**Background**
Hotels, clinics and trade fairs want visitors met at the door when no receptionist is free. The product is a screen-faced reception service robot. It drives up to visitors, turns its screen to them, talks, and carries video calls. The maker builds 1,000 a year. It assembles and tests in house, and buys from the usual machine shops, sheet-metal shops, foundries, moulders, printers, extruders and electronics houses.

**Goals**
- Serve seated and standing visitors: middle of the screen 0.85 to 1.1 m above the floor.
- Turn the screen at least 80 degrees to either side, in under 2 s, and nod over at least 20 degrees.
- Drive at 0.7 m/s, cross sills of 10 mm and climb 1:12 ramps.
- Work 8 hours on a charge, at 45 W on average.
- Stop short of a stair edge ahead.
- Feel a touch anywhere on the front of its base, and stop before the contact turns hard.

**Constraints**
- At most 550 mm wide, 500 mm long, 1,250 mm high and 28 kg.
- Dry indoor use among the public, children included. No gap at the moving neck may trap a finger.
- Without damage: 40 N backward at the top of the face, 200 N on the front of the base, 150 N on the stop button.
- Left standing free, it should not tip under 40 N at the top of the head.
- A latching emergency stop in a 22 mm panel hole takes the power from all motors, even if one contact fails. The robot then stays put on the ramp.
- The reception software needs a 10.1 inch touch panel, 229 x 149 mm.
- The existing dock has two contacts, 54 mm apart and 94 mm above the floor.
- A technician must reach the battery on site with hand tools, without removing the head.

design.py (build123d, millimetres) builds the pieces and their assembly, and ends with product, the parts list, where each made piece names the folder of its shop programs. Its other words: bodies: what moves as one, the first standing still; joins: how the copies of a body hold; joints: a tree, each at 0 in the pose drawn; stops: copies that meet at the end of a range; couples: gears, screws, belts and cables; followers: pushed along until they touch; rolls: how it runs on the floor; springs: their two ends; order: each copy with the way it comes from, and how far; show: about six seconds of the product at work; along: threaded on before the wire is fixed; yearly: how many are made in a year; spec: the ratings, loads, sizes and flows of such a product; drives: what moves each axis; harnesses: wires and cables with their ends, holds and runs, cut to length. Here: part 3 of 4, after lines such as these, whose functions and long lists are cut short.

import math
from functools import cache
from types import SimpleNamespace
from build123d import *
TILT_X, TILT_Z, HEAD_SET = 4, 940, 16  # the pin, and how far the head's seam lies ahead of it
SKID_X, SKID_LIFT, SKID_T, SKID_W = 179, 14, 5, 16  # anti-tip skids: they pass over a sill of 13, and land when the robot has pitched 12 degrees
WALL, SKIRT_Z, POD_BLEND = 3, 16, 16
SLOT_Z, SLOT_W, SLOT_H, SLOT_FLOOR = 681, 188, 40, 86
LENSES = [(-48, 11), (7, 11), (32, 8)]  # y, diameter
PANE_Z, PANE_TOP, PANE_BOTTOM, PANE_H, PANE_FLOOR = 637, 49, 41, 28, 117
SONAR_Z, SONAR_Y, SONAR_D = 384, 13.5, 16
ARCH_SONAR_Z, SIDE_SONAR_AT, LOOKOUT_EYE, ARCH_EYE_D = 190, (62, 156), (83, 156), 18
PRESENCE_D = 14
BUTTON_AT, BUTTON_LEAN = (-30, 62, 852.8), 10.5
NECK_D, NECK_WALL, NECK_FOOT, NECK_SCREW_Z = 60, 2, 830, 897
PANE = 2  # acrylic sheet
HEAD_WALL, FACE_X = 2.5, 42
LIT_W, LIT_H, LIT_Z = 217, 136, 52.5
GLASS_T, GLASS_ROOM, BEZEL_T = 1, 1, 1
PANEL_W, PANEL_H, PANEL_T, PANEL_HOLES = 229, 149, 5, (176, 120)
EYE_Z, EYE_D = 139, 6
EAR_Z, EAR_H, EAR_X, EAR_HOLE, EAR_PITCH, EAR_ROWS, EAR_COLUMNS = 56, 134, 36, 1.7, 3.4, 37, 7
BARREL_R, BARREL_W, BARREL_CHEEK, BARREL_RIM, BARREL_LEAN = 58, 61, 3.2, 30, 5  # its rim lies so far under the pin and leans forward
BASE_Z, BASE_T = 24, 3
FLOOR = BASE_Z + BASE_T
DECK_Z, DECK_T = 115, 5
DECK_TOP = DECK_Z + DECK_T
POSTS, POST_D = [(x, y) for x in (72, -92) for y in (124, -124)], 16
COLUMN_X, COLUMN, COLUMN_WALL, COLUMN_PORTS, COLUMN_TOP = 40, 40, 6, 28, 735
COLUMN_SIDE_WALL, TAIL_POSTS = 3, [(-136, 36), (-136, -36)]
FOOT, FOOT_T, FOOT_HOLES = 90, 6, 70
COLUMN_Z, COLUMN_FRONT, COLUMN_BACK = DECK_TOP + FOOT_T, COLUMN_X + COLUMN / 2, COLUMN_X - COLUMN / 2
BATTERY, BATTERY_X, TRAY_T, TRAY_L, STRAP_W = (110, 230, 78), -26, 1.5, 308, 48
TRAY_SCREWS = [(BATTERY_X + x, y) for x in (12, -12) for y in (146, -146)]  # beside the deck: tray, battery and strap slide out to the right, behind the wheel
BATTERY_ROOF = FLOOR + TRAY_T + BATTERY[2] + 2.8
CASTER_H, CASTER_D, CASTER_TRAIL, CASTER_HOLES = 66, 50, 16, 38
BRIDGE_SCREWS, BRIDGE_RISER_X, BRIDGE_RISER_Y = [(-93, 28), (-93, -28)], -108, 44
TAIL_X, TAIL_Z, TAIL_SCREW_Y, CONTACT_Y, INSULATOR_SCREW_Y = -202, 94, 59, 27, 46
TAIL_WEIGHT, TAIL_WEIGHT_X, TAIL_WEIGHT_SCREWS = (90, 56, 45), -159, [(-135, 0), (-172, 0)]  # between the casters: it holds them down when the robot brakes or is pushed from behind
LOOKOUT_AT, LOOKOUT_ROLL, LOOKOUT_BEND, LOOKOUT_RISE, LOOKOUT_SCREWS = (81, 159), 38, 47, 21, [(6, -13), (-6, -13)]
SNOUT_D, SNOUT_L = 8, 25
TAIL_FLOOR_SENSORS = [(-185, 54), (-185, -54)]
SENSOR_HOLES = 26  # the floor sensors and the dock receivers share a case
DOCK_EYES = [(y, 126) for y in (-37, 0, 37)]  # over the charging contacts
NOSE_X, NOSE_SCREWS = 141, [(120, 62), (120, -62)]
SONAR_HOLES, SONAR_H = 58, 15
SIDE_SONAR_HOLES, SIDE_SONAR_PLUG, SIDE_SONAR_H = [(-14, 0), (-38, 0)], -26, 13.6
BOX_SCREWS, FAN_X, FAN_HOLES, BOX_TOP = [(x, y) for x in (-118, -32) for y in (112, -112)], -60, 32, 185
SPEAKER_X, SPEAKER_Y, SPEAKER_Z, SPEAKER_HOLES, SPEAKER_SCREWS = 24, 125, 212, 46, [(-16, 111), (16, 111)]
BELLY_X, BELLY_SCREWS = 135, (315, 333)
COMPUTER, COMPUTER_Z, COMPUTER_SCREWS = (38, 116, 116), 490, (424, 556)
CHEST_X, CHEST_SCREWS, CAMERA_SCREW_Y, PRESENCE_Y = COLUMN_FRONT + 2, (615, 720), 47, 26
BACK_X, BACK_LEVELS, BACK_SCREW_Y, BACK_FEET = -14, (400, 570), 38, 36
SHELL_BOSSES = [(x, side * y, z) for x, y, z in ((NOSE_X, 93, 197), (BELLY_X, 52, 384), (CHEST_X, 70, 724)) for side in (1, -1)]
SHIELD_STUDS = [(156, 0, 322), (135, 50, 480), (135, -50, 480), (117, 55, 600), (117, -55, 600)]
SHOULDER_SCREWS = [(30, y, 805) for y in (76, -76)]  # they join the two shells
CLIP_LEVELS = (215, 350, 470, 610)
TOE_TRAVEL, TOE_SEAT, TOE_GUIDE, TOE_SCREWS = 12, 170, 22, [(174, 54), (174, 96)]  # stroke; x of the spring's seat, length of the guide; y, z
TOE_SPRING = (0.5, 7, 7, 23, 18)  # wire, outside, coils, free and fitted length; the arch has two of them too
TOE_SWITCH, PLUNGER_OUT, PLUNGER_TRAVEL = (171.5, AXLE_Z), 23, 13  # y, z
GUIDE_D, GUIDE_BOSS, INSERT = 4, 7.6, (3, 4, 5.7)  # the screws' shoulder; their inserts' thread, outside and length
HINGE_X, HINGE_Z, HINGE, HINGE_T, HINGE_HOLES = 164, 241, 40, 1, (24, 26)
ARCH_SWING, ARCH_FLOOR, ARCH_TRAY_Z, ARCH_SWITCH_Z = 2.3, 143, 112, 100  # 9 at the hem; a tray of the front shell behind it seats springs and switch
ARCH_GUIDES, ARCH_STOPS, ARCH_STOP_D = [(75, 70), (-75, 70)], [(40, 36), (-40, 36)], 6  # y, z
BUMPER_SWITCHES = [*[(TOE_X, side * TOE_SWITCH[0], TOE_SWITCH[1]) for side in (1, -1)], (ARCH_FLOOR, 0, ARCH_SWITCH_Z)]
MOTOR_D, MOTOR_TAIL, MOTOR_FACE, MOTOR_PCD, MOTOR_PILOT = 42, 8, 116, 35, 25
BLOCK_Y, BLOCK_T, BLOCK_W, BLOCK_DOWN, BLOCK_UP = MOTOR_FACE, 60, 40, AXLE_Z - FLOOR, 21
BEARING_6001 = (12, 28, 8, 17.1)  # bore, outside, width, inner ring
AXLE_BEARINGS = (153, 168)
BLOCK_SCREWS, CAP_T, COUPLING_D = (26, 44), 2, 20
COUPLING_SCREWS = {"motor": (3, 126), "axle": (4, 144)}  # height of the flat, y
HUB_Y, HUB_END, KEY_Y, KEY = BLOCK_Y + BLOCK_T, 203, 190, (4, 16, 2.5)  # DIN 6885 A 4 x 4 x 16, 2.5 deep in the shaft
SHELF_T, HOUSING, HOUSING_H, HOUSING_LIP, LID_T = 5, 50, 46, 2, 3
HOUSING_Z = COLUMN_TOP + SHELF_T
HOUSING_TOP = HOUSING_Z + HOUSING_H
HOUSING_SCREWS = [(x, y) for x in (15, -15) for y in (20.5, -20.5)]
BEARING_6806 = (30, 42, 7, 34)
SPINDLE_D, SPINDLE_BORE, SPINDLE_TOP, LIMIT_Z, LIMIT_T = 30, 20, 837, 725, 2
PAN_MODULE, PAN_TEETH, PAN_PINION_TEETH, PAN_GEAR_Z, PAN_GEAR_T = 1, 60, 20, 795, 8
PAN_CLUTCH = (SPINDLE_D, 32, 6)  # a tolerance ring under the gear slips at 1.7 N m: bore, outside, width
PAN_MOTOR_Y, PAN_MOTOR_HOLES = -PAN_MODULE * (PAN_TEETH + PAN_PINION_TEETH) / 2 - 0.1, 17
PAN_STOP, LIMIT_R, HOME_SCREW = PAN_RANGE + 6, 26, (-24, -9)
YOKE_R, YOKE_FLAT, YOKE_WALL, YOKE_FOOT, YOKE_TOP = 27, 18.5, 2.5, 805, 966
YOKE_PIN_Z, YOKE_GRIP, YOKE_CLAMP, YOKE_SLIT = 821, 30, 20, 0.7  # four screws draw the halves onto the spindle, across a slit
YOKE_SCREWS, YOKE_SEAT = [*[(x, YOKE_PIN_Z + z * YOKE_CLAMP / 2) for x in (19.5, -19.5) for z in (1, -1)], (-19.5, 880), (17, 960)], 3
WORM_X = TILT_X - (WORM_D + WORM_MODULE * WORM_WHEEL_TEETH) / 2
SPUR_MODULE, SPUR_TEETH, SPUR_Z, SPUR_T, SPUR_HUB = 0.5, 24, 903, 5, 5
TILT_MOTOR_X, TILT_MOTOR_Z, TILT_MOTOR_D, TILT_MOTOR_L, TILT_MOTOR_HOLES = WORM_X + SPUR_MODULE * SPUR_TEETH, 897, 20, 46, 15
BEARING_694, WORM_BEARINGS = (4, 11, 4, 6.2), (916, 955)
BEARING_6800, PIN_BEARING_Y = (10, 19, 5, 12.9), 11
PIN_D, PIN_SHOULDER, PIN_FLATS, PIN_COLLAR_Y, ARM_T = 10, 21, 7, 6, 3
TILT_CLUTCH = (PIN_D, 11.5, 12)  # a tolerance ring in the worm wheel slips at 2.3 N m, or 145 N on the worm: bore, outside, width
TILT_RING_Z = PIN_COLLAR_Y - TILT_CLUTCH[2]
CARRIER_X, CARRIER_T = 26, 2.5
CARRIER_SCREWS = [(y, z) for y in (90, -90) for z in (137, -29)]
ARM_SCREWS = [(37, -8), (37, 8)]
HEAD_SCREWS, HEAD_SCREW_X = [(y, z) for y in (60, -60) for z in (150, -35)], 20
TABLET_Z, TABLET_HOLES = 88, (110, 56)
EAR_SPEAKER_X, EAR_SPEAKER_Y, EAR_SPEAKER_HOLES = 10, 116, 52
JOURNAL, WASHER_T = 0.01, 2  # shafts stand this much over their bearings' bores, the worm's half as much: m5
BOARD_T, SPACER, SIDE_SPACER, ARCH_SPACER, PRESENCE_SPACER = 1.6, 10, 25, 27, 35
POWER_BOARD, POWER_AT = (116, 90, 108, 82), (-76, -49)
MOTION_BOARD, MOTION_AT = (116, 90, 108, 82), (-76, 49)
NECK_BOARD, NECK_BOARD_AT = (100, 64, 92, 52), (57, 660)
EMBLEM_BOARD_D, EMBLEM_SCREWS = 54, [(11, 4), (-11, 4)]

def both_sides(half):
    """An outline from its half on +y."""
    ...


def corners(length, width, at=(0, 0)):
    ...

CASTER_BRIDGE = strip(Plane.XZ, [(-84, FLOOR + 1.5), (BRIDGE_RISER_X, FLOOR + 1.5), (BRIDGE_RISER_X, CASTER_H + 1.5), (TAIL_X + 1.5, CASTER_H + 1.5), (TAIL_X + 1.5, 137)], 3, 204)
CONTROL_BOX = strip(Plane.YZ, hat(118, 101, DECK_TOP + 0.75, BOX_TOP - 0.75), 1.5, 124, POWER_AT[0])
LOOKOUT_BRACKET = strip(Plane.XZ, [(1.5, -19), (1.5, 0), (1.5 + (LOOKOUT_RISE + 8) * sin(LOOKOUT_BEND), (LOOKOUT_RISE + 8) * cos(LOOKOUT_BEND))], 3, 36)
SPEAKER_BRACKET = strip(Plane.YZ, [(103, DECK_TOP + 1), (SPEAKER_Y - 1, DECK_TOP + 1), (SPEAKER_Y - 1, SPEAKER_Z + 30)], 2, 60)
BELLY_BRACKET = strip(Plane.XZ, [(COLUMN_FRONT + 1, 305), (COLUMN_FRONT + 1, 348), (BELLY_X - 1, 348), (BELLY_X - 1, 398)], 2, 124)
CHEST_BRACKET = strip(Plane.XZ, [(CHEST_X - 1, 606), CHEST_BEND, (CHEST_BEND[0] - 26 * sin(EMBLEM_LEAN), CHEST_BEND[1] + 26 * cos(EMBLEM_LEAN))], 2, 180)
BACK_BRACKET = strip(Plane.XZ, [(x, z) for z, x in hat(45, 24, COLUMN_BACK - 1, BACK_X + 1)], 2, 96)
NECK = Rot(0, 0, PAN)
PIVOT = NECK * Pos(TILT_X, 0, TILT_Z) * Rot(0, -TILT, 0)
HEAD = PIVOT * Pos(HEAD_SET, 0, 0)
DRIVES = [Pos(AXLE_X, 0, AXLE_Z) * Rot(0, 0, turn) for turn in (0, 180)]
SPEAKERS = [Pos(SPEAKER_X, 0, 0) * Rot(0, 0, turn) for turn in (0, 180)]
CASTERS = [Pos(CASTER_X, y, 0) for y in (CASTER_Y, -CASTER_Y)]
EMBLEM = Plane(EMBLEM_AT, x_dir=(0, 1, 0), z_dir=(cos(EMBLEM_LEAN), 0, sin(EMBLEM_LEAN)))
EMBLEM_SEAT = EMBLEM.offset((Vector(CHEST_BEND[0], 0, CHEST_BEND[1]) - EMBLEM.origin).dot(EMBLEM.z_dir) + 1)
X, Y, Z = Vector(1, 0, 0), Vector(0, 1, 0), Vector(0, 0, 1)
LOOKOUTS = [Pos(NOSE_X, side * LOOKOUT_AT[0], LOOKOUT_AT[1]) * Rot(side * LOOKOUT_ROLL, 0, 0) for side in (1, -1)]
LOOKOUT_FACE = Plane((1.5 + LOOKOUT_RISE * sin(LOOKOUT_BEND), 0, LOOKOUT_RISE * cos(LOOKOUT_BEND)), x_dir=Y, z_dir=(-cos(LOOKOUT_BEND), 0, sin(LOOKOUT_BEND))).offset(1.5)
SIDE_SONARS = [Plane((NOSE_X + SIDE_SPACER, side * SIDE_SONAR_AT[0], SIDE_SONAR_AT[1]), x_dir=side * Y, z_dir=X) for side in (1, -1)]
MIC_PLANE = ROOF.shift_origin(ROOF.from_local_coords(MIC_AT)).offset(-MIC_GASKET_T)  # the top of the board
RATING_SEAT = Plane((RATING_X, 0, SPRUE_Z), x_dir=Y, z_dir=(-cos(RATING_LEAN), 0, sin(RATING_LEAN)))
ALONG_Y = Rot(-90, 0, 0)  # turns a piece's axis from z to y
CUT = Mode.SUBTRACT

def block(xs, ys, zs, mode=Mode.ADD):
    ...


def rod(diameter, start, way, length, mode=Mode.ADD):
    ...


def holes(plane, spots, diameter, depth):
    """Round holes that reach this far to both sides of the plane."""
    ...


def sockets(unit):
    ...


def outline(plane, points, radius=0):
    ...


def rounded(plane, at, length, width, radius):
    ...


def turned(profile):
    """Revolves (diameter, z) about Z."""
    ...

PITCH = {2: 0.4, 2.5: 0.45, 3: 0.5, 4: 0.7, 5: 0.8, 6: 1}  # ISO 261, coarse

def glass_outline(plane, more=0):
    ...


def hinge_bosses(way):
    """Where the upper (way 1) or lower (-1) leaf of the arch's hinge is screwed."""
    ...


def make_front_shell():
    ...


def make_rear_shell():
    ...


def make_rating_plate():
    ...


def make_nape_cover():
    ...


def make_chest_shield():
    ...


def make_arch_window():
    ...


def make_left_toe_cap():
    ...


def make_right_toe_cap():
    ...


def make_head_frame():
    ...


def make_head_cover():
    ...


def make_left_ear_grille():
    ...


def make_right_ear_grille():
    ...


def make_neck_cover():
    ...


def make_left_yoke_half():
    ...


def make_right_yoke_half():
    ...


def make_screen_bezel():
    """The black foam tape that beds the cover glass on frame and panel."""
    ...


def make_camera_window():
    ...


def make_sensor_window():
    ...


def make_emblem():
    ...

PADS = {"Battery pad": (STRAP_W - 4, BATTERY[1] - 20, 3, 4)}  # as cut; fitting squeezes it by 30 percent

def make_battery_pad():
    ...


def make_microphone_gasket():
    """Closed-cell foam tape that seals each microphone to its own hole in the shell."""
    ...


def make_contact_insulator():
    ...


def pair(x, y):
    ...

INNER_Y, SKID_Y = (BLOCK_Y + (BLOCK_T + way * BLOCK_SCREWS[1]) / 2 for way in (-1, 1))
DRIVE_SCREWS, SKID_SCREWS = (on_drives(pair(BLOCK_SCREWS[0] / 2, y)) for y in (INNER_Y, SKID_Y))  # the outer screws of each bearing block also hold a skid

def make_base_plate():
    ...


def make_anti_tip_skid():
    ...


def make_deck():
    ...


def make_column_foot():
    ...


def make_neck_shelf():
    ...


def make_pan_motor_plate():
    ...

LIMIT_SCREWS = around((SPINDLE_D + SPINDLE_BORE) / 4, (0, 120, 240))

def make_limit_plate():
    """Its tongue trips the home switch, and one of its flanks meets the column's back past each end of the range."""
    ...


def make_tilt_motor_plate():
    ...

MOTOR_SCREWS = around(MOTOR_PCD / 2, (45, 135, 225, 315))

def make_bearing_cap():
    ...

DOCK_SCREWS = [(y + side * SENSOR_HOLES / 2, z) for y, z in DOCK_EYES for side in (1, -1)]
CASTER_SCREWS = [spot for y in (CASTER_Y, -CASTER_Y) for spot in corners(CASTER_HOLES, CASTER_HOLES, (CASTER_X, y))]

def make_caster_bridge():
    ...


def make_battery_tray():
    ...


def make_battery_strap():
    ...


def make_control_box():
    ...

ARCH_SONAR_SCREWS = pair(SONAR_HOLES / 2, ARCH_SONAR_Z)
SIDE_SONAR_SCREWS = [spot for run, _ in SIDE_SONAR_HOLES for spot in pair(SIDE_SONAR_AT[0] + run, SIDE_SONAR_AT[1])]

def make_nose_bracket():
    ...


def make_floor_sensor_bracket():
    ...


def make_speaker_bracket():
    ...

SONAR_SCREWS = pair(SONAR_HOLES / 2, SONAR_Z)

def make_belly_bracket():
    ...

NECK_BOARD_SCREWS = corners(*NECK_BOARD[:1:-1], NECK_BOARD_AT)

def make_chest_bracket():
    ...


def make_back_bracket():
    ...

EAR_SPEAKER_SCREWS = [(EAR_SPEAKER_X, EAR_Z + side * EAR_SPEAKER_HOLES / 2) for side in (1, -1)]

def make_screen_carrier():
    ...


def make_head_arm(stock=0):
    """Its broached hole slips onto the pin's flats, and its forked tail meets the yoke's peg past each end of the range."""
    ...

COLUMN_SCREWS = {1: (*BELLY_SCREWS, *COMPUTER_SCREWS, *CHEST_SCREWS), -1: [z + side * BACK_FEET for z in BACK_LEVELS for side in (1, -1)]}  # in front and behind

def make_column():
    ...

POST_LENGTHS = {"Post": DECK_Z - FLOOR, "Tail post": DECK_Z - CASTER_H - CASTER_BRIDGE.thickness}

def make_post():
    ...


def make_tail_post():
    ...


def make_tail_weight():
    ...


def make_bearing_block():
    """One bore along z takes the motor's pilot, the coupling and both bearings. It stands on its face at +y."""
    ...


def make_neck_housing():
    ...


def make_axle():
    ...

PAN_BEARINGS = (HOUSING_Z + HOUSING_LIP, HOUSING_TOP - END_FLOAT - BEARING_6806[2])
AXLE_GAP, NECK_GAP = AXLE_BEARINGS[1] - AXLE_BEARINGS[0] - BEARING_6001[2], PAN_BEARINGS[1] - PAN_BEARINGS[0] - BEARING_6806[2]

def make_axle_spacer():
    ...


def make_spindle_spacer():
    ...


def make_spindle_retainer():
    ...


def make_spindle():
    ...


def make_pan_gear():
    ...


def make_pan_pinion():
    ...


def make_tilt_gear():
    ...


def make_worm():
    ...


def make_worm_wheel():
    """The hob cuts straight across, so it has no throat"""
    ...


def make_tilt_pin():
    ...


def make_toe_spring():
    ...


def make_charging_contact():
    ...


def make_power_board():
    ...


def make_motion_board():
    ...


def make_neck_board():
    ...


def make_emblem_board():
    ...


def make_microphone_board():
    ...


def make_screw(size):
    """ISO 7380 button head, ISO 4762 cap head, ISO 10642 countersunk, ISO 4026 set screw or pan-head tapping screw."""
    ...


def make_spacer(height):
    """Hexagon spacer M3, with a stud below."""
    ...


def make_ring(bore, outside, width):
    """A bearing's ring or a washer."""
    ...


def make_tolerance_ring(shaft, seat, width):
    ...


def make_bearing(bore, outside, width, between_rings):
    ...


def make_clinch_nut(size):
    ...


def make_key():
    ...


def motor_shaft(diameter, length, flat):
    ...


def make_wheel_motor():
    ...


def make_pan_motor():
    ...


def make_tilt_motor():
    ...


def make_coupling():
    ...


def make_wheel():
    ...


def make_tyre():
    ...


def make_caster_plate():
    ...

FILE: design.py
def make_caster_fork():
    hub = (-CASTER_TRAIL, CASTER_D / 2)
    with BuildPart() as piece:
        extrude(outline(Plane.XZ, [(10, CASTER_H - 8), (-14, CASTER_H - 8), (hub[0] - 8, hub[1] - 6), (hub[0] + 5, hub[1] - 6)], 3), 12.5, both=True)
        block((-40, 40), (-10.5, 10.5), (0, CASTER_H - 11.9), CUT)
        rod(34, (0, 0, CASTER_H - 11.9), Z, 6.9)
        holes(Plane.XY.offset(CASTER_H), [(0, 0)], 10.1, 13)
        rod(6, (hub[0], -14, hub[1]), Y, 28)
    return piece.part


def make_caster_wheel():
    with BuildPart() as piece:
        turned(both_sides([(6.1, 10.3), (14, 10.3), (14, 9), (CASTER_D - 6, 9), (CASTER_D, 5)]))
    return piece.part


def make_shoulder_screw(length):
    with BuildPart() as piece:
        turned([(0, -length - 5), (2.4, -length - 5), (3, -length - 4.7), (3, -length), (GUIDE_D, -length), (GUIDE_D, 0), (7, 0), (7, 2.7), (6.4, 3), (0, 3)])
        with BuildSketch(Plane.XY.offset(3)):
            RegularPolygon(1, 6, major_radius=False)
        extrude(amount=-2, mode=CUT)
    return piece.part


def make_insert():
    size, outside, length = INSERT
    with BuildPart() as piece:
        turned([(size, 0), (outside, 0), (outside, -length), (size, -length)])
    return piece.part


def make_hinge_leaf(way):
    """The upper leaf with the pin (way 1), or the lower (-1), about the pin's middle."""
    knuckles = [(-HINGE / 2, HINGE / 4), (HINGE / 4, HINGE / 4)] if way > 0 else [(0.1 - HINGE / 4, HINGE / 2 - 0.2)]
    with BuildPart() as piece:
        block((-2 * HINGE_T, -HINGE_T), (-HINGE / 2, HINGE / 2), (way * 2.5, way * HINGE / 2))
        for y, length in knuckles:
            rod(4.2, (0, y, 0), Y, length)
            block((-2 * HINGE_T, -HINGE_T), (y, y + length), (0, way * 3))
        rod(2 if way > 0 else 2.06, (0, -HINGE / 2, 0), Y, HINGE, Mode.ADD if way > 0 else CUT)
        holes(Plane.YZ, corners(*HINGE_HOLES), 3.3, 3)
    return piece.part


def make_bumper_switch():
    nose = PLUNGER_OUT - PLUNGER_TRAVEL - 1
    with BuildPart() as piece:
        turned([(0, -9), (9.4, -9), (9.4, -7), (11.4, -WALL - 0.05), (9.9, -WALL - 0.05), (9.9, 0), (13, 0), (13, 1.5), (9, 1.5), (9, nose), (6.1, nose), (6.1, -7), (0, -7)])
        sockets("Bumper switch")
    return piece.part


def make_bumper_plunger():
    with BuildPart() as piece:
        rod(6, (0, 0, PLUNGER_OUT), -Z, PLUNGER_OUT - PLUNGER_TRAVEL + 7)
    return piece.part


def make_battery():
    with BuildPart() as piece:
        extrude(rounded(Plane.XY, (0, 0), *BATTERY[:2], 6), BATTERY[2])
        chamfer(edges().filter_by(Plane.XY), 2)
        sockets("Battery")
    return piece.part


def make_infrared_module(snout=11, length=3):
    """It looks along -z, through the sheet that it is screwed to."""
    with BuildPart() as piece:
        extrude(rounded(Plane.XY, (0, 0), SENSOR_HOLES + 8, 13, 3), 2)
        block((-9, 9), (-6.5, 6.5), (2, 11))
        rod(snout, (0, 0, 0), -Z, length)
        holes(Plane.XY, pair(SENSOR_HOLES / 2, 0), 3.3, 3)
        sockets("Floor sensor")
    return piece.part


def transducer(x, height):
    rod(SONAR_D, (x, 0, 0), Z, height)
    rod(SONAR_D - 3, (x, 0, height - 0.5), Z, 1, CUT)


def make_ultrasonic_sensor():
    with BuildPart() as piece:
        extrude(rounded(Plane.XY, (0, 0), SONAR_HOLES + 7, 20, 2), BOARD_T)
        holes(Plane.XY, pair(SONAR_HOLES / 2, 0), 3.3, 3)
        for x in (SONAR_Y, -SONAR_Y):
            transducer(x, SONAR_H)
        sockets("Ultrasonic sensor")
    return piece.part


def make_side_sonar():
    with BuildPart() as piece:
        extrude(rounded(Plane.XY, (-16.5, 0), 50, 18, 3), BOARD_T)
        holes(Plane.XY, SIDE_SONAR_HOLES, 3.3, 3)
        transducer(0, SIDE_SONAR_H)
        sockets("Side sonar")
    return piece.part


def make_presence_sensor():
    with BuildPart() as piece:
        extrude(rounded(Plane.XY, (0, 0), 2 * PRESENCE_Y + 8, 20, 2), BOARD_T)
        block((-48, -PRESENCE_Y), (-6, 6), (0, BOARD_T))
        holes(Plane.XY, pair(PRESENCE_Y, 0), 3.3, 3)
        rod(PRESENCE_D, (0, 0, 0), Z, PANE_FLOOR + PANE - CHEST_X - PRESENCE_SPACER)
        sockets("Presence sensor")
    return piece.part


def make_depth_camera():
    body, nose = SLOT_FLOOR - 3.5 - CHEST_X, SLOT_FLOOR - 0.4 - CHEST_X
    with BuildPart() as piece:
        extrude(rounded(Plane.XY, (0, 0), 165, 30, 10), body)
        extrude(rounded(Plane.XY, (0, 0), 126, 19, 5), nose)
        for y, diameter in LENSES:
            rod(diameter - 1.6, (y, 0, nose), Z, 1.8)
        holes(Plane.XY, pair(CAMERA_SCREW_Y, 0), 3, 6)
        sockets("Depth camera")
    return piece.part


def make_computer():
    deep, wide, high = COMPUTER
    with BuildPart() as piece:
        extrude(rounded(Plane.XY, (0, 0), wide, high, 6), deep)
        extrude(rounded(Plane.XY, (0, 0), 36, high + 30, 4), 2)
        holes(Plane.XY, [(0, z - COMPUTER_Z) for z in COMPUTER_SCREWS], 4.5, 3)
        with Locations((0, 0, deep)), GridLocations(8, 0, 13, 1):
            Box(5, high, 12, mode=CUT)
        sockets("Navigation computer")
    return piece.part

def make_fan():
    with BuildPart() as piece:
        extrude(rounded(Plane.XY, (0, 0), 40, 40, 3), 10)
        holes(Plane.XY, [(0, 0)], 37, 10)
        holes(Plane.XY, corners(FAN_HOLES, FAN_HOLES), 3.4, 10)
        rod(20, (0, 0, 0), Z, 9)
        with Locations((0, 0, 5)), PolarLocations(14, 7):
            Box(10, 8, 0.8, rotation=(40, 0, 0))
    return piece.part


def make_loudspeaker():
    with BuildPart() as piece:
        extrude(rounded(Plane.XY, (0, 0), 56, 56, 6), 2)
        holes(Plane.XY, corners(SPEAKER_HOLES, SPEAKER_HOLES), 3.4, 3)
        holes(Plane.XY, [(0, 0)], 48, 3)
        turned([(0, -26), (36, -26), (36, -13), (50, -2), (50, 3), (46, 3), (16, -7), (0, -4)])
    return piece.part


def make_head_speaker():
    with BuildPart() as piece:
        extrude(rounded(Plane.XY, (0, 0), 18, EAR_SPEAKER_HOLES + 8, 4), 1.5)
        extrude(rounded(Plane.XY, (0, 0), 18, 42, 6), 5)
        extrude(rounded(Plane.XY, (0, 0), 14, 36, 6), -6)
        holes(Plane.XY, both_sides([(0, EAR_SPEAKER_HOLES / 2)]), 3.3, 3)
    return piece.part


def make_cover_glass():
    with BuildPart() as piece:
        extrude(glass_outline(Plane.XY, -GLASS_ROOM), GLASS_T)
    return piece.part


PANEL_BACK = FACE_X - PANE - CARRIER_X - CARRIER_T


def make_touch_panel():
    with BuildPart() as piece:
        extrude(rounded(Plane.XY, (0, 0), PANEL_W, PANEL_H, 1), -PANEL_T)
        extrude(rounded(Plane.XY, (0, 0), LIT_W, LIT_H, 0.5), BEZEL_T)  # the clear adhesive under the glass
        for spot in corners(*PANEL_HOLES):
            rod(7, (*spot, 0), -Z, PANEL_BACK)
            rod(3, (*spot, -PANEL_BACK), Z, 6, CUT)
        sockets("Touch panel")
    return piece.part


def make_face_camera():
    with BuildPart() as piece:
        block((-4.5, 4.5), (-4.5, 4.5), (-8, 0))
        rod(EYE_D, (0, 0, 0), Z, BEZEL_T - 0.3)
        sockets("Face camera")
    return piece.part


def make_tablet_board():
    with BuildPart() as piece:
        extrude(rounded(Plane.XY, (0, 0), TABLET_HOLES[0] + 8, TABLET_HOLES[1] + 8, 3), BOARD_T)
        holes(Plane.XY, corners(*TABLET_HOLES), 3.3, 3)
        block((-22, 22), (-16, 16), (BOARD_T, 7))
        sockets("Tablet board")
    return piece.part


def make_stop_button():
    with BuildPart() as piece:
        turned([(0, 17), (14, 17), (14, 14), (0, 14)])
        rod(32, (0, 0, 17), Z, 9)
        fillet(edges().sort_by(Axis.Z)[-1], 5)
    return piece.part


def make_stop_switch():
    with BuildPart() as piece:
        turned([(0, -28), (20, -28), (20, -10), (22, -10), (22, 0), (35, 0), (35, 14), (0, 14)])
    return piece.part


def make_stop_nut():
    with BuildPart() as piece:
        with BuildSketch():
            RegularPolygon(14, 8, major_radius=False)
            Circle(11, mode=CUT)
        extrude(amount=-5)
    return piece.part


def make_main_switch():
    with BuildPart() as piece:
        block((-9.5, 9.5), (-6.35, 6.35), (-11, 0))
        block((-10.5, 10.5), (-7.5, 7.5), (0, 2))
        extrude(outline(Plane.XZ, [(-8, 2), (8, 2), (8, 5), (-8, 3)]), 5, both=True)
        for side in (1, -1):
            extrude(outline(Plane.XZ, [(side * 9.4, -3.05), (side * 10.1, -3.05), (side * 9.4, -8)]), 2, both=True)
            block((side * 4.6, side * 5.4), (-2.4, 2.4), (-17, -11))
    return piece.part


def make_wake_button():
    with BuildPart() as piece:
        turned([(0, -14), (10.6, -14), (10.6, -8), (14, -3.25), (11.4, -3.25), (11.4, 0), (17, 0), (17, 1.2), (15, 2.2), (12, 2.2), (12, 3.2), (0, 3.6)])
    return piece.part


def make_tie_mount():
    with BuildPart() as piece:
        extrude(rounded(Plane.XY, (0, 0), 19, 19, 2), 1.5)
        block((-3, 3), (-4.5, 4.5), (1.5, 4.5))
        block((-4, 4), (-2.5, 2.5), (1.5, 3.2), CUT)
    return piece.part


def make_home_switch():
    with BuildPart() as piece:
        block((-4, 4), (4.5, 14), (-7, 0))
        block((-4, 4), (-4.5, 5), (-4, 0))
        holes(Plane.XY, [(0, 0)], 3.2, 8)
    return piece.part


# ======== Where screws and spacers sit
def seats(plane, spots, frame=Location(), behind=False):
    """Places on a plane; a screw's head lies on the side of its normal, or behind it."""
    return [frame * plane.location * Pos(*spot) * Rot(180 * behind, 0, 0) for spot in spots]


def level(z):
    return Plane.XY.offset(z)


def upright(x):
    return Plane.YZ.offset(x)


def sideways(y):
    """Its normal is -y."""
    return Plane.XZ.offset(-y)


NECK_BOARD_PLANE = Plane((COLUMN_FRONT - SPACER, *NECK_BOARD_AT), x_dir=Z, z_dir=-X)
TABLET_PLANE = Plane((CARRIER_X - SPACER, 0, TABLET_Z), x_dir=-Y, z_dir=-X)
INSULATOR_PLANE = Plane((TAIL_X + 6, 0, TAIL_Z), x_dir=-Y, z_dir=-X)
STOP_PLANE = Plane((BACK_X, 0, BACK_LEVELS[1]), x_dir=-Y, z_dir=-X)
TOE_GUIDES = [(side * y, z) for side in (1, -1) for y, z in TOE_SCREWS]
SPRING_SEATS = seats(upright(TOE_SEAT), TOE_GUIDES) + seats(upright(ARCH_FLOOR - 1), ARCH_GUIDES)
PAN_PINION = Pos(0, PAN_MOTOR_Y, 0) * Rot(0, 0, -87)
WORM = NECK * Pos(WORM_X, 0, 0) * Rot(0, 0, -37.5)
TILT_MOTOR = NECK * Pos(TILT_MOTOR_X, 0, 0)
ARMS = [PIVOT, PIVOT * Rot(180, 0, 0)]
BUTTON = Pos(*BUTTON_AT) * Rot(0, BUTTON_LEAN, 0)
PLACES = {  # of the bought units that have sockets
    "Wheel motor": [drive * ALONG_Y * Pos(0, 0, MOTOR_FACE) for drive in DRIVES],
    "Battery": [Pos(BATTERY_X, 0, FLOOR + TRAY_T)],
    "Bumper switch": [upright(x).location * Pos(y, z) for x, y, z in BUMPER_SWITCHES],
    "Front floor sensor": [frame * LOOKOUT_FACE.location for frame in LOOKOUTS],
    "Floor sensor": [Pos(x, y, CASTER_H + CASTER_BRIDGE.thickness) * Rot(0, 0, 90) for x, y in TAIL_FLOOR_SENSORS],
    "Dock receiver": seats(upright(TAIL_X + CASTER_BRIDGE.thickness), DOCK_EYES),
    "Ultrasonic sensor": seats(upright(BELLY_X + SPACER), [(0, SONAR_Z)]) + seats(upright(NOSE_X + ARCH_SPACER), [(0, ARCH_SONAR_Z)]),
    "Side sonar": [plane.location for plane in SIDE_SONARS],
    "Navigation computer": seats(upright(COLUMN_FRONT), [(0, COMPUTER_Z)]),
    "Depth camera": seats(upright(CHEST_X), [(0, SLOT_Z)]),
    "Presence sensor": seats(upright(CHEST_X + PRESENCE_SPACER), [(0, PANE_Z)]),
    "Pan motor": [Pos(0, PAN_MOTOR_Y, HOUSING_TOP)],
    "Tilt motor": [TILT_MOTOR * Pos(0, 0, TILT_MOTOR_Z)],
    "Touch panel": seats(upright(FACE_X - PANE), [(0, LIT_Z)], HEAD),
    "Face camera": seats(upright(FACE_X - PANE), [(0, EYE_Z)], HEAD),
    "Tablet board": [HEAD * TABLET_PLANE.location],
}
DECK_BOARD_SCREWS = corners(*POWER_BOARD[2:], POWER_AT) + corners(*MOTION_BOARD[2:], MOTION_AT)
PORTS = corners(COLUMN_PORTS, COLUMN_PORTS, (COLUMN_X, 0))
TIE_MOUNTS = {  # each with the piece that it sticks on; the cables run along its y
    **{f"{name} {k}": ("Column-1", Plane((COLUMN_X, side * COLUMN / 2, z), x_dir=X, z_dir=side * Y).location) for name, side in (("left", 1), ("right", -1)) for k, z in enumerate(CLIP_LEVELS[: 3 - side], 1)},
    **{name: ("Column-1", Plane((COLUMN_BACK, 0, z), x_dir=Z, z_dir=-X).location) for name, z in (("speaker", 196), ("supply", 628), ("pan", 650))},
    "neck": ("Column-1", Plane((COLUMN_BACK, 0, 682), x_dir=Y, z_dir=-X).location),
    "eyes": ("Column-1", Plane((COLUMN_FRONT, 0, 175), x_dir=Z, z_dir=X).location),
    "battery": ("Deck-1", Plane((-120, -98, DECK_Z), x_dir=X, z_dir=-Z).location),
    "tail": ("Control box-1", Plane((-126, 22, BOX_TOP - CONTROL_BOX.thickness), x_dir=Y, z_dir=-Z).location),
    **{f"{name} toe": ("Deck-1", Plane((92, side * 104, DECK_TOP), x_dir=X, z_dir=Z).location) for name, side in (("left", 1), ("right", -1))},
    **{name: ("Deck-1", Plane((36, y, DECK_TOP), x_dir=Y, z_dir=Z).location) for name, y in (("motors", 57), ("brakes", -57), ("nose", 82))},
    "microphones": ("Chest bracket-1", Plane((COLUMN_FRONT, -68, 665), x_dir=Y, z_dir=-X).location),
    "network": ("Chest bracket-1", Plane((COLUMN_FRONT, -52, 617), x_dir=Y, z_dir=-X).location),
    "ring": ("Neck housing-1", Plane((-HOUSING / 2, -12, 760), x_dir=Y, z_dir=-X).location),
    "wake": ("Neck housing-1", Plane((-12, HOUSING / 2, 754), x_dir=X, z_dir=Y).location),
    "yoke": ("Left yoke half-1", NECK * Plane((8.5, YOKE_FLAT - YOKE_WALL, 855.5), x_dir=X, z_dir=-Y).location),
    "head": ("Screen carrier-1", HEAD * Plane((CARRIER_X, 54, 14), x_dir=Y, z_dir=-X).location),
}

FASTENERS = {
    "Screw M6x16": {
        "foot": seats(level(COLUMN_Z), corners(FOOT_HOLES, FOOT_HOLES, (COLUMN_X, 0))),
        "weight": seats(level(CASTER_H + CASTER_BRIDGE.thickness), TAIL_WEIGHT_SCREWS),
    },
    "Screw M5x16": {
        "deck": seats(level(DECK_TOP), POSTS + TAIL_POSTS),
        "column": seats(level(DECK_TOP), PORTS, behind=True),
        "shelf front": seats(level(HOUSING_Z), PORTS[:2]),
        "skids": seats(level(BASE_Z - SKID_T), SKID_SCREWS, behind=True),
    },
    "Countersunk screw M5x16": {"shelf back": seats(level(HOUSING_Z), PORTS[2:])},
    "Screw M5x12": {
        "posts": seats(level(BASE_Z), POSTS, behind=True),
        "tail posts": seats(level(CASTER_H), TAIL_POSTS, behind=True),
        "drives": seats(level(BASE_Z), DRIVE_SCREWS, behind=True),
    },
    "Screw M5x10": {
        "tray": seats(level(FLOOR + 2 * TRAY_T), TRAY_SCREWS),
        "bridge": seats(level(BASE_Z), BRIDGE_SCREWS, behind=True),
    },
    "Screw M5x8": {"casters": seats(level(CASTER_H - 2), CASTER_SCREWS, behind=True)},
    "Cap screw M4x70": {f"motor {k}": seats(sideways(HUB_Y + CAP_T), MOTOR_SCREWS, drive, True) for k, drive in enumerate(DRIVES, 1)},
    "Screw M4x12": {"housing": seats(level(COLUMN_TOP), HOUSING_SCREWS, behind=True)},
    "Screw M4x10": {
        "motor plate": seats(level(HOUSING_TOP + LID_T), HOUSING_SCREWS),
        "wheels": [drive * ALONG_Y * Pos(0, 0, HUB_END + WASHER_T) for drive in DRIVES],
        "contacts": seats(INSULATOR_PLANE.offset(-WASHER_T), pair(CONTACT_Y, 0), behind=True),
        "pin": [arm * ALONG_Y * Pos(0, 0, PIN_SHOULDER + ARM_T + WASHER_T) for arm in ARMS],
    },
    "Screw M4x8": {
        "box": seats(level(DECK_TOP + 1.5), BOX_SCREWS),
        "nose": seats(level(DECK_TOP + 3), NOSE_SCREWS),
        "speaker brackets": [seat for frame in SPEAKERS for seat in seats(level(DECK_TOP + 2), SPEAKER_SCREWS, frame)],
        "column front": seats(upright(CHEST_X), [(0, z) for z in COLUMN_SCREWS[1]]),
        "column back": seats(upright(COLUMN_BACK - 2), [(0, z) for z in COLUMN_SCREWS[-1]], behind=True),
        "rear shell": seats(upright(BACK_X - 2.5), [spot for z in BACK_LEVELS for spot in pair(BACK_SCREW_Y, z)], behind=True),
        "rump": seats(upright(TAIL_X - 2.5), pair(TAIL_SCREW_Y, TAIL_Z), behind=True),
        "spindle": seats(sideways(-YOKE_FLAT), [(0, YOKE_PIN_Z)], NECK),
    },
    "Screw M3x14": {"fan": seats(level(BOX_TOP + 10), corners(FAN_HOLES, FAN_HOLES, (FAN_X, 0)))},
    "Screw M3x8": {
        "home": seats(level(COLUMN_TOP - 4), [HOME_SCREW], behind=True),
        "limit": seats(level(LIMIT_Z), LIMIT_SCREWS, NECK, True),
        "arms": [seat for arm in ARMS for seat in seats(upright(HEAD_SET + CARRIER_X - ARM_T), ARM_SCREWS, arm, True)],
    },
    "Screw M3x6": {
        **{f"floor sensor {k}": seats(level(2), pair(SENSOR_HOLES / 2, 0), place) for k, place in enumerate(PLACES["Front floor sensor"] + PLACES["Floor sensor"], 1)},
        "lookouts": [seat for frame in LOOKOUTS for seat in seats(upright(LOOKOUT_BRACKET.thickness), LOOKOUT_SCREWS, frame)],
        "arch sonar": seats(upright(NOSE_X + ARCH_SPACER + BOARD_T), ARCH_SONAR_SCREWS),
        "side sonars": seats(upright(NOSE_X + SIDE_SPACER + BOARD_T), SIDE_SONAR_SCREWS),
        "insulator": seats(INSULATOR_PLANE, pair(INSULATOR_SCREW_Y, 0), behind=True),
        "dock": seats(upright(TAIL_X + CASTER_BRIDGE.thickness + 2), DOCK_SCREWS),
        "deck boards": seats(level(DECK_TOP + SPACER + BOARD_T), DECK_BOARD_SCREWS),
        "loudspeakers": [seat for frame in SPEAKERS for seat in seats(sideways(SPEAKER_Y + 2), corners(SPEAKER_HOLES, SPEAKER_HOLES, (0, SPEAKER_Z)), frame, True)],
        "sonar": seats(upright(BELLY_X + SPACER + BOARD_T), SONAR_SCREWS),
        "camera": seats(upright(COLUMN_FRONT), pair(CAMERA_SCREW_Y, SLOT_Z), behind=True),
        "presence": seats(upright(CHEST_X + PRESENCE_SPACER + BOARD_T), pair(PRESENCE_Y, PANE_Z)),
        "neck board": seats(NECK_BOARD_PLANE.offset(BOARD_T), corners(*NECK_BOARD[2:])),
        "emblem": seats(EMBLEM_SEAT.offset(SPACER + BOARD_T), EMBLEM_SCREWS),
        "panel": seats(upright(CARRIER_X), corners(*PANEL_HOLES, (0, LIT_Z)), HEAD, True),
        "tablet": seats(TABLET_PLANE.offset(BOARD_T), corners(*TABLET_HOLES), HEAD),
        "head speakers": [seat for side in (1, -1) for seat in seats(sideways(side * (EAR_SPEAKER_Y + 1.5)), EAR_SPEAKER_SCREWS, HEAD, side > 0)],
        "pan motor": seats(level(HOUSING_TOP + LID_T), pair(PAN_MOTOR_HOLES / 2, PAN_MOTOR_Y)),
    },
    "Screw M2.5x5": {"tilt motor": seats(level(TILT_MOTOR_Z + 1.5), both_sides([(0, TILT_MOTOR_HOLES / 2)]), TILT_MOTOR)},
    "Set screw M3x3": {
        "pan pinion": seats(upright(4.5), [(0, PAN_GEAR_Z + PAN_GEAR_T + 0.5 + SPUR_HUB / 2)], PAN_PINION),
        "motor gear": seats(upright(4.5), [(0, SPUR_Z + SPUR_T + SPUR_HUB / 2)], TILT_MOTOR),
        "worm gear": seats(upright(4.5), [(0, SPUR_Z + SPUR_T + SPUR_HUB / 2)], WORM),
    },
    "Set screw M4x6": {f"{shaft} hub {k}": seats(upright(flat + 6), [(y, 0)], drive) for shaft, (flat, y) in COUPLING_SCREWS.items() for k, drive in enumerate(DRIVES, 1)},
    "Tapping screw 3.5x13": {
        "front shell": [seat for x, y, z in SHELL_BOSSES for seat in seats(upright(x - (3 if x == NOSE_X else 2)), [(y, z)], behind=True)],
        "shoulders": [seat for x, y, z in SHOULDER_SCREWS for seat in seats(upright(x - 2.5), [(y, z)], behind=True)],
    },
    "Tapping screw 2.9x9.5": {
        "shield": [seat for x, y, z in SHIELD_STUDS for seat in seats(upright(x - 2.5), [(y, z)], behind=True)],
        **{f"{name} leaf": seats(upright(HINGE_X - 2 * HINGE_T), [boss[1:] for boss in hinge_bosses(way)], behind=True) for name, way in (("upper", 1), ("lower", -1))},
        "yoke clamp": seats(sideways(-YOKE_SEAT), YOKE_SCREWS[:4], NECK),
        "yoke": seats(sideways(-YOKE_SEAT), YOKE_SCREWS[4:], NECK),
        "neck cover": [seat for side in (1, -1) for seat in seats(sideways(side * (BARREL_W / 2 + 0.2)), [(0, NECK_SCREW_Z)], NECK, side > 0)],
        "carrier": seats(upright(CARRIER_X), CARRIER_SCREWS, HEAD, True),
        "head": seats(upright(HEAD_SCREW_X - 2.5), HEAD_SCREWS, HEAD, True),
    },
    "Shoulder screw 4x40": {"toes": seats(upright(TOE_SEAT - TOE_GUIDE), TOE_GUIDES, behind=True)},
    "Shoulder screw 4x20": {"arch": seats(upright(ARCH_FLOOR - WALL), ARCH_GUIDES, behind=True)},
    "Spacer M3x10": {
        "deck spacers": seats(level(DECK_TOP), DECK_BOARD_SCREWS),
        "sonar spacers": seats(upright(BELLY_X), SONAR_SCREWS),
        "neck board spacers": seats(upright(COLUMN_FRONT), NECK_BOARD_SCREWS, behind=True),
        "emblem spacers": seats(EMBLEM_SEAT, EMBLEM_SCREWS),
        "tablet spacers": seats(TABLET_PLANE.offset(-SPACER), corners(*TABLET_HOLES), HEAD),
    },
    "Spacer M3x25": {"side sonar spacers": seats(upright(NOSE_X), SIDE_SONAR_SCREWS)},
    "Spacer M3x27": {"arch spacers": seats(upright(NOSE_X), ARCH_SONAR_SCREWS)},
    "Spacer M3x35": {"presence spacers": seats(upright(CHEST_X), pair(PRESENCE_Y, PANE_Z))},
}
STANDARDS = {"Screw": "ISO7380", "Cap screw": "ISO4762", "Countersunk screw": "ISO10642", "Set screw": "ISO4026", "Tapping screw": "TAPPING"}
NUTS = {  # for each group of screws: the sheets that take its nuts, and how far these lie from the screw's seat
    3: {
        "fan": (["Control box-1"], 10 + CONTROL_BOX.thickness),
        "loudspeakers": (["Speaker bracket-1", "Speaker bracket-2"], 2 + SPEAKER_BRACKET.thickness),
        "sonar spacers": (["Belly bracket-1"], BELLY_BRACKET.thickness),
        **{f"{name} spacers": (["Chest bracket-1"], CHEST_BRACKET.thickness) for name in ("presence", "neck board", "emblem")},
        **{group: (["Screen carrier-1"], grip + CARRIER_T) for group, grip in (("arms", ARM_T), ("tablet spacers", 0), ("head speakers", 1.5))},
    },
    4: {
        "rear shell": (["Back bracket-1", "Back bracket-2"], 2.5 + BACK_BRACKET.thickness),
        "rump": (["Caster bridge-1"], 2.5 + CASTER_BRIDGE.thickness),
    },
    5: {
        **{group: (["Caster bridge-1"], grip + CASTER_BRIDGE.thickness) for group, grip in (("casters", 2), ("bridge", BASE_T))},
        "tray": (["Base plate-1"], 2 * TRAY_T + BASE_T),
    },
    6: {"foot": (["Deck-1"], FOOT_T + DECK_T)},
}


def nut_seats(size):
    for group, (sheets, depth) in NUTS[size].items():
        places = next(groups[group] for groups in FASTENERS.values() if group in groups)
        for k, place in enumerate(places):
            yield sheets[k * len(sheets) // len(places)], place * Pos(0, 0, -depth) * Rot(180, 0, 0)


def ordered_as(name):
    """Machine screws come with a locking patch to DIN 267-28; a liquid lock would crack the mouldings."""
    return f"{name}, nylon patch" if "crew M" in name else name


def standard(name):
    kind, size = name.rsplit(" ", 1)
    return f"{STANDARDS[kind]} {size}"


def placed(name, piece=None):
    piece = piece or make_screw(standard(name))
    return [place * piece for group in FASTENERS[name].values() for place in group]


if __name__ == "__main__":
    inner_6001, outer_6001 = make_bearing(*BEARING_6001)
    inner_6806, outer_6806 = make_bearing(*BEARING_6806)
    inner_6800, outer_6800 = make_bearing(*BEARING_6800)
    inner_694, outer_694 = make_bearing(*BEARING_694)
    on_axles = lambda piece, *ys: [drive * ALONG_Y * Pos(0, 0, y) * piece for drive in DRIVES for y in ys or [0]]
    at_each = lambda places, piece: [place * piece for place in places]
    pan_bearings = [Pos(0, 0, z) for z in PAN_BEARINGS]
    pin_bearings = [arm * ALONG_Y * Pos(0, 0, PIN_BEARING_Y) for arm in ARMS]
    worm_bearings = [WORM * Pos(0, 0, z) for z in WORM_BEARINGS]
    infrared_module, washer = make_infrared_module(), make_ring(4.3, 16, WASHER_T)
    assembly = Compound(children=[
        Pos(0, 0, BASE_Z) * make_base_plate(),  # Base plate-1
        Location() * make_front_shell(),  # Front shell-1
        Location() * make_rear_shell(),  # Rear shell-1
        Location() * make_nape_cover(),  # Nape cover-1
        RATING_SEAT.location * make_rating_plate(),  # Rating plate-1
        Location() * make_chest_shield(),  # Chest shield-1
        Location() * make_arch_window(),  # Arch window-1
        Location() * make_left_toe_cap(),  # Left toe cap-1
        Location() * make_right_toe_cap(),  # Right toe cap-1
        Pos(HINGE_X, 0, HINGE_Z) * make_hinge_leaf(1),  # Upper hinge leaf-1
        Pos(HINGE_X, 0, HINGE_Z) * make_hinge_leaf(-1),  # Lower hinge leaf-1
        *at_each(SPRING_SEATS, make_toe_spring()),  # Toe spring
        *at_each([seat * Pos(0, 0, TOE_SPRING[4]) * Rot(180, 0, 0) for seat in SPRING_SEATS], make_insert()),  # Insert
        *at_each(PLACES["Bumper switch"], make_bumper_switch()),  # Bumper switch
        *at_each(PLACES["Bumper switch"], make_bumper_plunger()),  # Bumper plunger
        upright(SLOT_FLOOR).location * Pos(0, SLOT_Z) * make_camera_window(),  # Camera window-1
        upright(PANE_FLOOR).location * Pos(0, PANE_Z) * make_sensor_window(),  # Sensor window-1
        EMBLEM.location * make_emblem(),  # Emblem-1
        BUTTON * make_wake_button(),  # Wake button-1
        *at_each(PLACES["Wheel motor"], make_wheel_motor()),  # Wheel motor
        *on_axles(motor_shaft(8, 18, 1), MOTOR_FACE),  # Wheel motor shaft
        *on_axles(make_coupling()),  # Coupling
        *on_axles(make_bearing_block(), BLOCK_Y),  # Bearing block
        *on_axles(inner_6001, *AXLE_BEARINGS),  # Axle bearing inner ring
        *on_axles(outer_6001, *AXLE_BEARINGS),  # Axle bearing outer ring
        *on_axles(make_axle_spacer(), AXLE_BEARINGS[1] - AXLE_GAP),  # Axle spacer
        *on_axles(make_bearing_cap(), HUB_Y),  # Bearing cap
        *on_axles(make_axle()),  # Axle
        *at_each([drive * ALONG_Y * Pos(6 - KEY[2], 0, KEY_Y) for drive in DRIVES], make_key()),  # Key
        *on_axles(make_wheel()),  # Wheel
        *on_axles(make_tyre()),  # Tyre
        *on_axles(washer, HUB_END),  # Washer
        *at_each([Pos(0, y, 0) for y in (SKID_Y, -SKID_Y)], make_anti_tip_skid()),  # Anti-tip skid
        Pos(TAIL_WEIGHT_X, 0, CASTER_H - TAIL_WEIGHT[2]) * make_tail_weight(),  # Tail weight-1
        Location() * make_caster_bridge(),  # Caster bridge-1
        *at_each(CASTERS, make_caster_plate()),  # Caster plate
        *at_each(CASTERS, make_caster_fork()),  # Caster fork
        *at_each([caster * Pos(-CASTER_TRAIL, 0, CASTER_D / 2) * ALONG_Y for caster in CASTERS], make_caster_wheel()),  # Caster wheel
        INSULATOR_PLANE.location * make_contact_insulator(),  # Contact insulator-1
        *at_each(seats(INSULATOR_PLANE, pair(CONTACT_Y, 0)), make_charging_contact()),  # Charging contact
        INSULATOR_PLANE.offset(3).location * make_main_switch(),  # Main switch-1
        Location() * make_battery_tray(),  # Battery tray-1
        *at_each(PLACES["Battery"], make_battery()),  # Battery-1
        Pos(BATTERY_X, 0, BATTERY_ROOF - PADS["Battery pad"][3]) * make_battery_pad(),  # Battery pad-1
        Location() * make_battery_strap(),  # Battery strap-1
        *at_each(LOOKOUTS, make_floor_sensor_bracket()),  # Floor sensor bracket
        *at_each(PLACES["Front floor sensor"], make_infrared_module(SNOUT_D, SNOUT_L)),  # Front floor sensor
        *at_each(PLACES["Floor sensor"], infrared_module),  # Floor sensor
        *at_each(seats(level(FLOOR), POSTS), make_post()),  # Post
        *at_each(seats(level(DECK_Z - POST_LENGTHS["Tail post"]), TAIL_POSTS), make_tail_post()),  # Tail post
        Pos(0, 0, DECK_Z) * make_deck(),  # Deck-1
        Pos(*POWER_AT, DECK_TOP + SPACER) * make_power_board(),  # Power board-1
        Pos(*MOTION_AT, DECK_TOP + SPACER) * make_motion_board(),  # Motion board-1
        Location() * make_control_box(),  # Control box-1
        Pos(FAN_X, 0, BOX_TOP) * make_fan(),  # Fan-1
        Location() * make_nose_bracket(),  # Nose bracket-1
        *at_each(PLACES["Side sonar"], make_side_sonar()),  # Side sonar
        *at_each(PLACES["Dock receiver"], infrared_module),  # Dock receiver
        *at_each(SPEAKERS, make_speaker_bracket()),  # Speaker bracket
        *at_each([frame * Pos(0, SPEAKER_Y, SPEAKER_Z) * ALONG_Y for frame in SPEAKERS], make_loudspeaker()),  # Loudspeaker
        Pos(COLUMN_X, 0, DECK_TOP) * make_column_foot(),  # Column foot-1
        Pos(COLUMN_X, 0, COLUMN_Z) * make_column(),  # Column-1
        *at_each([place for _, place in TIE_MOUNTS.values()], make_tie_mount()),  # Tie mount
        Location() * make_belly_bracket(),  # Belly bracket-1
        *at_each(PLACES["Ultrasonic sensor"], make_ultrasonic_sensor()),  # Ultrasonic sensor
        *at_each(PLACES["Navigation computer"], make_computer()),  # Navigation computer-1
        Location() * make_chest_bracket(),  # Chest bracket-1
        *at_each(PLACES["Depth camera"], make_depth_camera()),  # Depth camera-1
        *at_each(PLACES["Presence sensor"], make_presence_sensor()),  # Presence sensor-1
        NECK_BOARD_PLANE.location * make_neck_board(),  # Neck board-1
        EMBLEM_SEAT.offset(SPACER).location * make_emblem_board(),  # Emblem board-1
        *at_each([Pos(0, 0, z) for z in BACK_LEVELS], make_back_bracket()),  # Back bracket
        STOP_PLANE.location * make_stop_switch(),  # Stop switch-1
        STOP_PLANE.location * make_stop_button(),  # Emergency stop button-1
        STOP_PLANE.offset(-2).location * make_stop_nut(),  # Stop switch nut-1
        Pos(0, 0, COLUMN_TOP) * make_neck_shelf(),  # Neck shelf-1

        Pos(*HOME_SCREW, COLUMN_TOP) * make_home_switch(),  # Home switch-1
        Pos(0, 0, HOUSING_Z) * make_neck_housing(),  # Neck housing-1
        *at_each(pan_bearings, inner_6806),  # Pan bearing inner ring
        *at_each(pan_bearings, outer_6806),  # Pan bearing outer ring
        Pos(0, 0, PAN_BEARINGS[0] + BEARING_6806[2]) * make_spindle_spacer(),  # Spindle spacer-1
        Pos(0, 0, LIMIT_Z + LIMIT_T) * make_spindle_retainer(),  # Spindle retainer-1
        NECK * Pos(0, 0, LIMIT_Z) * make_limit_plate(),  # Limit plate-1
        NECK * Pos(0, 0, HOUSING_TOP) * make_spindle(),  # Spindle-1
        Pos(0, 0, HOUSING_TOP) * make_pan_motor_plate(),  # Pan motor plate-1
        *at_each(PLACES["Pan motor"], make_pan_motor()),  # Pan motor-1
        PAN_PINION * Pos(0, 0, HOUSING_TOP) * motor_shaft(4, 22, 0.5),  # Pan motor shaft-1
        PAN_PINION * Pos(0, 0, PAN_GEAR_Z - 0.5) * make_pan_pinion(),  # Pan pinion-1
        NECK * Pos(0, 0, PAN_GEAR_Z) * make_pan_gear(),  # Pan gear-1
        NECK * Pos(0, 0, PAN_GEAR_Z) * make_tolerance_ring(*PAN_CLUTCH),  # Pan tolerance ring-1
        MIC_PLANE.offset(-BOARD_T).location * make_microphone_board(),  # Microphone board-1
        MIC_PLANE.location * make_microphone_gasket(),  # Microphone gasket-1
        NECK * make_left_yoke_half(),  # Left yoke half-1
        NECK * make_right_yoke_half(),  # Right yoke half-1
        *at_each(PLACES["Tilt motor"], make_tilt_motor()),  # Tilt motor-1
        TILT_MOTOR * Pos(0, 0, TILT_MOTOR_Z) * motor_shaft(4, 16, 0.5),  # Tilt motor shaft-1
        TILT_MOTOR * Pos(0, 0, TILT_MOTOR_Z) * make_tilt_motor_plate(),  # Tilt motor plate-1
        *at_each([shaft * Pos(0, 0, SPUR_Z) for shaft in (TILT_MOTOR, WORM)], make_tilt_gear()),  # Tilt gear
        WORM * Pos(0, 0, TILT_Z) * make_worm(),  # Worm-1
        *at_each(worm_bearings, inner_694),  # Worm bearing inner ring
        *at_each(worm_bearings, outer_694),  # Worm bearing outer ring
        PIVOT * ALONG_Y * make_worm_wheel(),  # Worm wheel-1
        PIVOT * ALONG_Y * make_tilt_pin(),  # Tilt pin-1
        PIVOT * ALONG_Y * Pos(0, 0, TILT_RING_Z) * make_tolerance_ring(*TILT_CLUTCH),  # Tilt tolerance ring-1
        *at_each(pin_bearings, inner_6800),  # Tilt bearing inner ring
        *at_each(pin_bearings, outer_6800),  # Tilt bearing outer ring
        NECK * Pos(0, 0, NECK_FOOT) * make_neck_cover(),  # Neck cover-1
        *at_each(ARMS, make_head_arm()),  # Head arm
        *[arm * ALONG_Y * Pos(0, 0, PIN_SHOULDER + ARM_T) * washer for arm in ARMS],  # Washer
        HEAD * make_screen_carrier(),  # Screen carrier-1
        HEAD * make_head_frame(),  # Head frame-1
        HEAD * make_head_cover(),  # Head cover-1
        HEAD * make_left_ear_grille(),  # Left ear grille-1
        HEAD * make_right_ear_grille(),  # Right ear grille-1
        HEAD * upright(FACE_X - PANE).location * make_screen_bezel(),  # Screen bezel-1
        *at_each(PLACES["Touch panel"], make_touch_panel()),  # Touch panel-1
        *at_each(PLACES["Face camera"], make_face_camera()),  # Face camera-1
        HEAD * upright(FACE_X - GLASS_T).location * make_cover_glass(),  # Cover glass-1
        *at_each(PLACES["Tablet board"], make_tablet_board()),  # Tablet board-1
        *at_each([HEAD * Pos(EAR_SPEAKER_X, side * EAR_SPEAKER_Y, EAR_Z) * Rot(-90 * side, 0, 0) for side in (1, -1)], make_head_speaker()),  # Head speaker
        *at_each(seats(INSULATOR_PLANE, pair(CONTACT_Y, 0), behind=True), washer),  # Washer
        *[place * make_clinch_nut(3) for _, place in nut_seats(3)],  # Clinch nut M3
        *[place * make_clinch_nut(4) for _, place in nut_seats(4)],  # Clinch nut M4
        *[place * make_clinch_nut(5) for _, place in nut_seats(5)],  # Clinch nut M5
        *[place * make_clinch_nut(6) for _, place in nut_seats(6)],  # Clinch nut M6
        *placed("Spacer M3x10", make_spacer(SPACER)),  # Spacer M3x10
        *placed("Spacer M3x25", make_spacer(SIDE_SPACER)),  # Spacer M3x25
        *placed("Spacer M3x27", make_spacer(ARCH_SPACER)),  # Spacer M3x27
        *placed("Spacer M3x35", make_spacer(PRESENCE_SPACER)),  # Spacer M3x35
        *placed("Shoulder screw 4x40", make_shoulder_screw(40)),  # Shoulder screw 4x40
        *placed("Shoulder screw 4x20", make_shoulder_screw(20)),  # Shoulder screw 4x20
        *placed("Screw M6x16"),  # Screw M6x16, nylon patch
        *placed("Screw M5x16"),  # Screw M5x16, nylon patch
        *placed("Countersunk screw M5x16"),  # Countersunk screw M5x16, nylon patch
        *placed("Screw M5x12"),  # Screw M5x12, nylon patch
        *placed("Screw M5x10"),  # Screw M5x10, nylon patch
        *placed("Screw M5x8"),  # Screw M5x8, nylon patch
        *placed("Cap screw M4x70"),  # Cap screw M4x70, nylon patch
        *placed("Screw M4x12"),  # Screw M4x12, nylon patch
        *placed("Screw M4x10"),  # Screw M4x10, nylon patch
        *placed("Screw M4x8"),  # Screw M4x8, nylon patch
        *placed("Screw M3x14"),  # Screw M3x14, nylon patch
        *placed("Screw M3x8"),  # Screw M3x8, nylon patch
        *placed("Screw M3x6"),  # Screw M3x6, nylon patch
        *placed("Screw M2.5x5"),  # Screw M2.5x5, nylon patch
        *placed("Set screw M3x3"),  # Set screw M3x3, nylon patch
        *placed("Set screw M4x6"),  # Set screw M4x6, nylon patch
        *placed("Tapping screw 3.5x13"),  # Tapping screw 3.5x13
        *placed("Tapping screw 2.9x9.5"),  # Tapping screw 2.9x9.5
    ])


# ======== The product
def copies(name, *numbers):
    return [f"{name}-{k}" for k in numbers or [1]]


def rings(name, k):
    return [f"{name} bearing {ring} ring-{k}" for ring in ("inner", "outer")]


def point(frame, *place):
    return [round(v, 3) for v in (frame * Pos(*place)).position]


def direction(frame, way):
    return [round(v, 6) for v in (frame * Pos(way)).position - frame.position]


def fasteners(group):
    """The copies of one group of screws or spacers, each with the way that it comes from."""
    for name, groups in FASTENERS.items():
        places = [(key, place) for key, some in groups.items() for place in some]
        if group in groups:
            return {f"{ordered_as(name)}-{k}": direction(place, Z) for k, (key, place) in enumerate(places, 1) if key == group}


def screws(*groups):
    return [name for group in groups for name in fasteners(group)]


def put(names, way=None, travel=40):
    step = {"put": [names] if isinstance(names, str) else names}
    return step if way is None else {**step, "from": list(way), "travel": travel}


def by_ways(ways, travel):
    return [put([name for name in ways if ways[name] == list(way)], way, travel) for way in dict.fromkeys(map(tuple, ways.values()))]


def fasten(*groups):
    return [step for group in groups for step in by_ways(fasteners(group), 20)]


def tie_mounts(piece):
    return [put(f"Tie mount-{k}", direction(place, Z), 10) for k, (host, place) in enumerate(TIE_MOUNTS.values(), 1) if host == piece]


def unit(name, steps, way, travel):
    """A group that is built on the bench and then put in."""
    return [{"group": name, "steps": steps}, put(f"@{name}", way, travel)]


def nuts(sheet):
    """The copies of the nuts in a sheet, each with the way that it comes from."""
    return {f"Clinch nut M{size}-{k}": direction(place, Z) for size in NUTS for k, (host, place) in enumerate(nut_seats(size), 1) if host == sheet}


def with_nuts(sheet, way=None, travel=40):
    """A sheet gets its nuts on the press, after its finish; with a way it is then put in."""
    steps = [put(sheet), *by_ways(nuts(sheet), 8)]
    return steps if way is None else unit(f"{sheet} with nuts", steps, way, travel)


def made(material, finish, *names):
    return {name: {"folder": name.lower().replace(" ", "_").replace("-", "_"), "material": material, "finish": finish} for name in names}


def bought(name, finish, material, grams, threads=None):
    return {"bought": name, "finish": finish, "material": material, "grams": grams, **({"threads": threads} if threads else {})}


def threads(spots, size, z0, z1, male=False):
    return [{"male": male, "d": size, "pitch": PITCH.get(size, 1), "from": [*spot, z0], "to": [*spot, z1]} for spot in spots]


WHITE, BLACK, ZINC, ALLOY = "#f4f4f0 plastic", "#0b0b0e plastic", "zinc steel", "aluminium"
WHEEL_MOTOR = "brushless geared motor 24 V 30 W 3000 rpm, 30:1 planetary gearbox, Hall sensors, encoder and spring-applied holding brake 0.06 N m"
PAN_MOTOR = "DC geared motor 12 V 2 W 30 rpm, 200:1 spur gearbox, 22 mm shaft, with encoder and suppression capacitors"
TILT_GEARMOTOR = "DC geared motor 12 V 2.5 W 200 rpm, 63:1 gearbox, with encoder and suppression capacitors"
CASTER, WHEEL, STOP = "swivel castor 50 mm with plate", "wheel 150 x 24 with polyurethane tread, keyed 12 mm bore", "emergency stop button 22 mm, latching, 2 NC with gold contacts, 3 A"
BUTT_HINGE, BUMPER = "stainless butt hinge 40 x 40 x 1", "snap-in plunger switch 10 mm, 1 NC, 5 V 0.1 A, opens at 1 of 13 mm"
PIECES = {
    **made("PC-ABS", WHITE, "Front shell", "Rear shell", "Nape cover", "Chest shield", "Left toe cap", "Right toe cap", "Neck cover", "Head frame", "Head cover", "Left ear grille", "Right ear grille"),
    **made("PC", BLACK, "Arch window"),
    **made("PA6-GF30", "dark grey plastic", "Left yoke half", "Right yoke half"),
    **made("acrylic", BLACK, "Camera window", "Sensor window"),
    **made("acrylic", "#f4fffa plastic", "Emblem"),
    **made("foam", "dark grey foam", "Battery pad", "Microphone gasket"),
    **made("foam", BLACK, "Screen bezel"),
    **made("spring steel", "steel", "Toe spring"),
    **made("acetal (POM)", "black plastic", "Contact insulator"),
    **made("acetal (POM)", "white plastic", "Pan gear"),
    **made("mild steel S235", ZINC, "Base plate", "Floor sensor bracket", "Caster bridge", "Nose bracket", "Pan motor plate", "Head arm", "Tail weight"),
    **made("structural steel S355", "black paint", "Anti-tip skid"),
    **made("steel DC01", ZINC, "Battery tray", "Battery strap", "Speaker bracket", "Belly bracket", "Back bracket", "Bearing cap", "Limit plate", "Tilt motor plate", "Control box"),
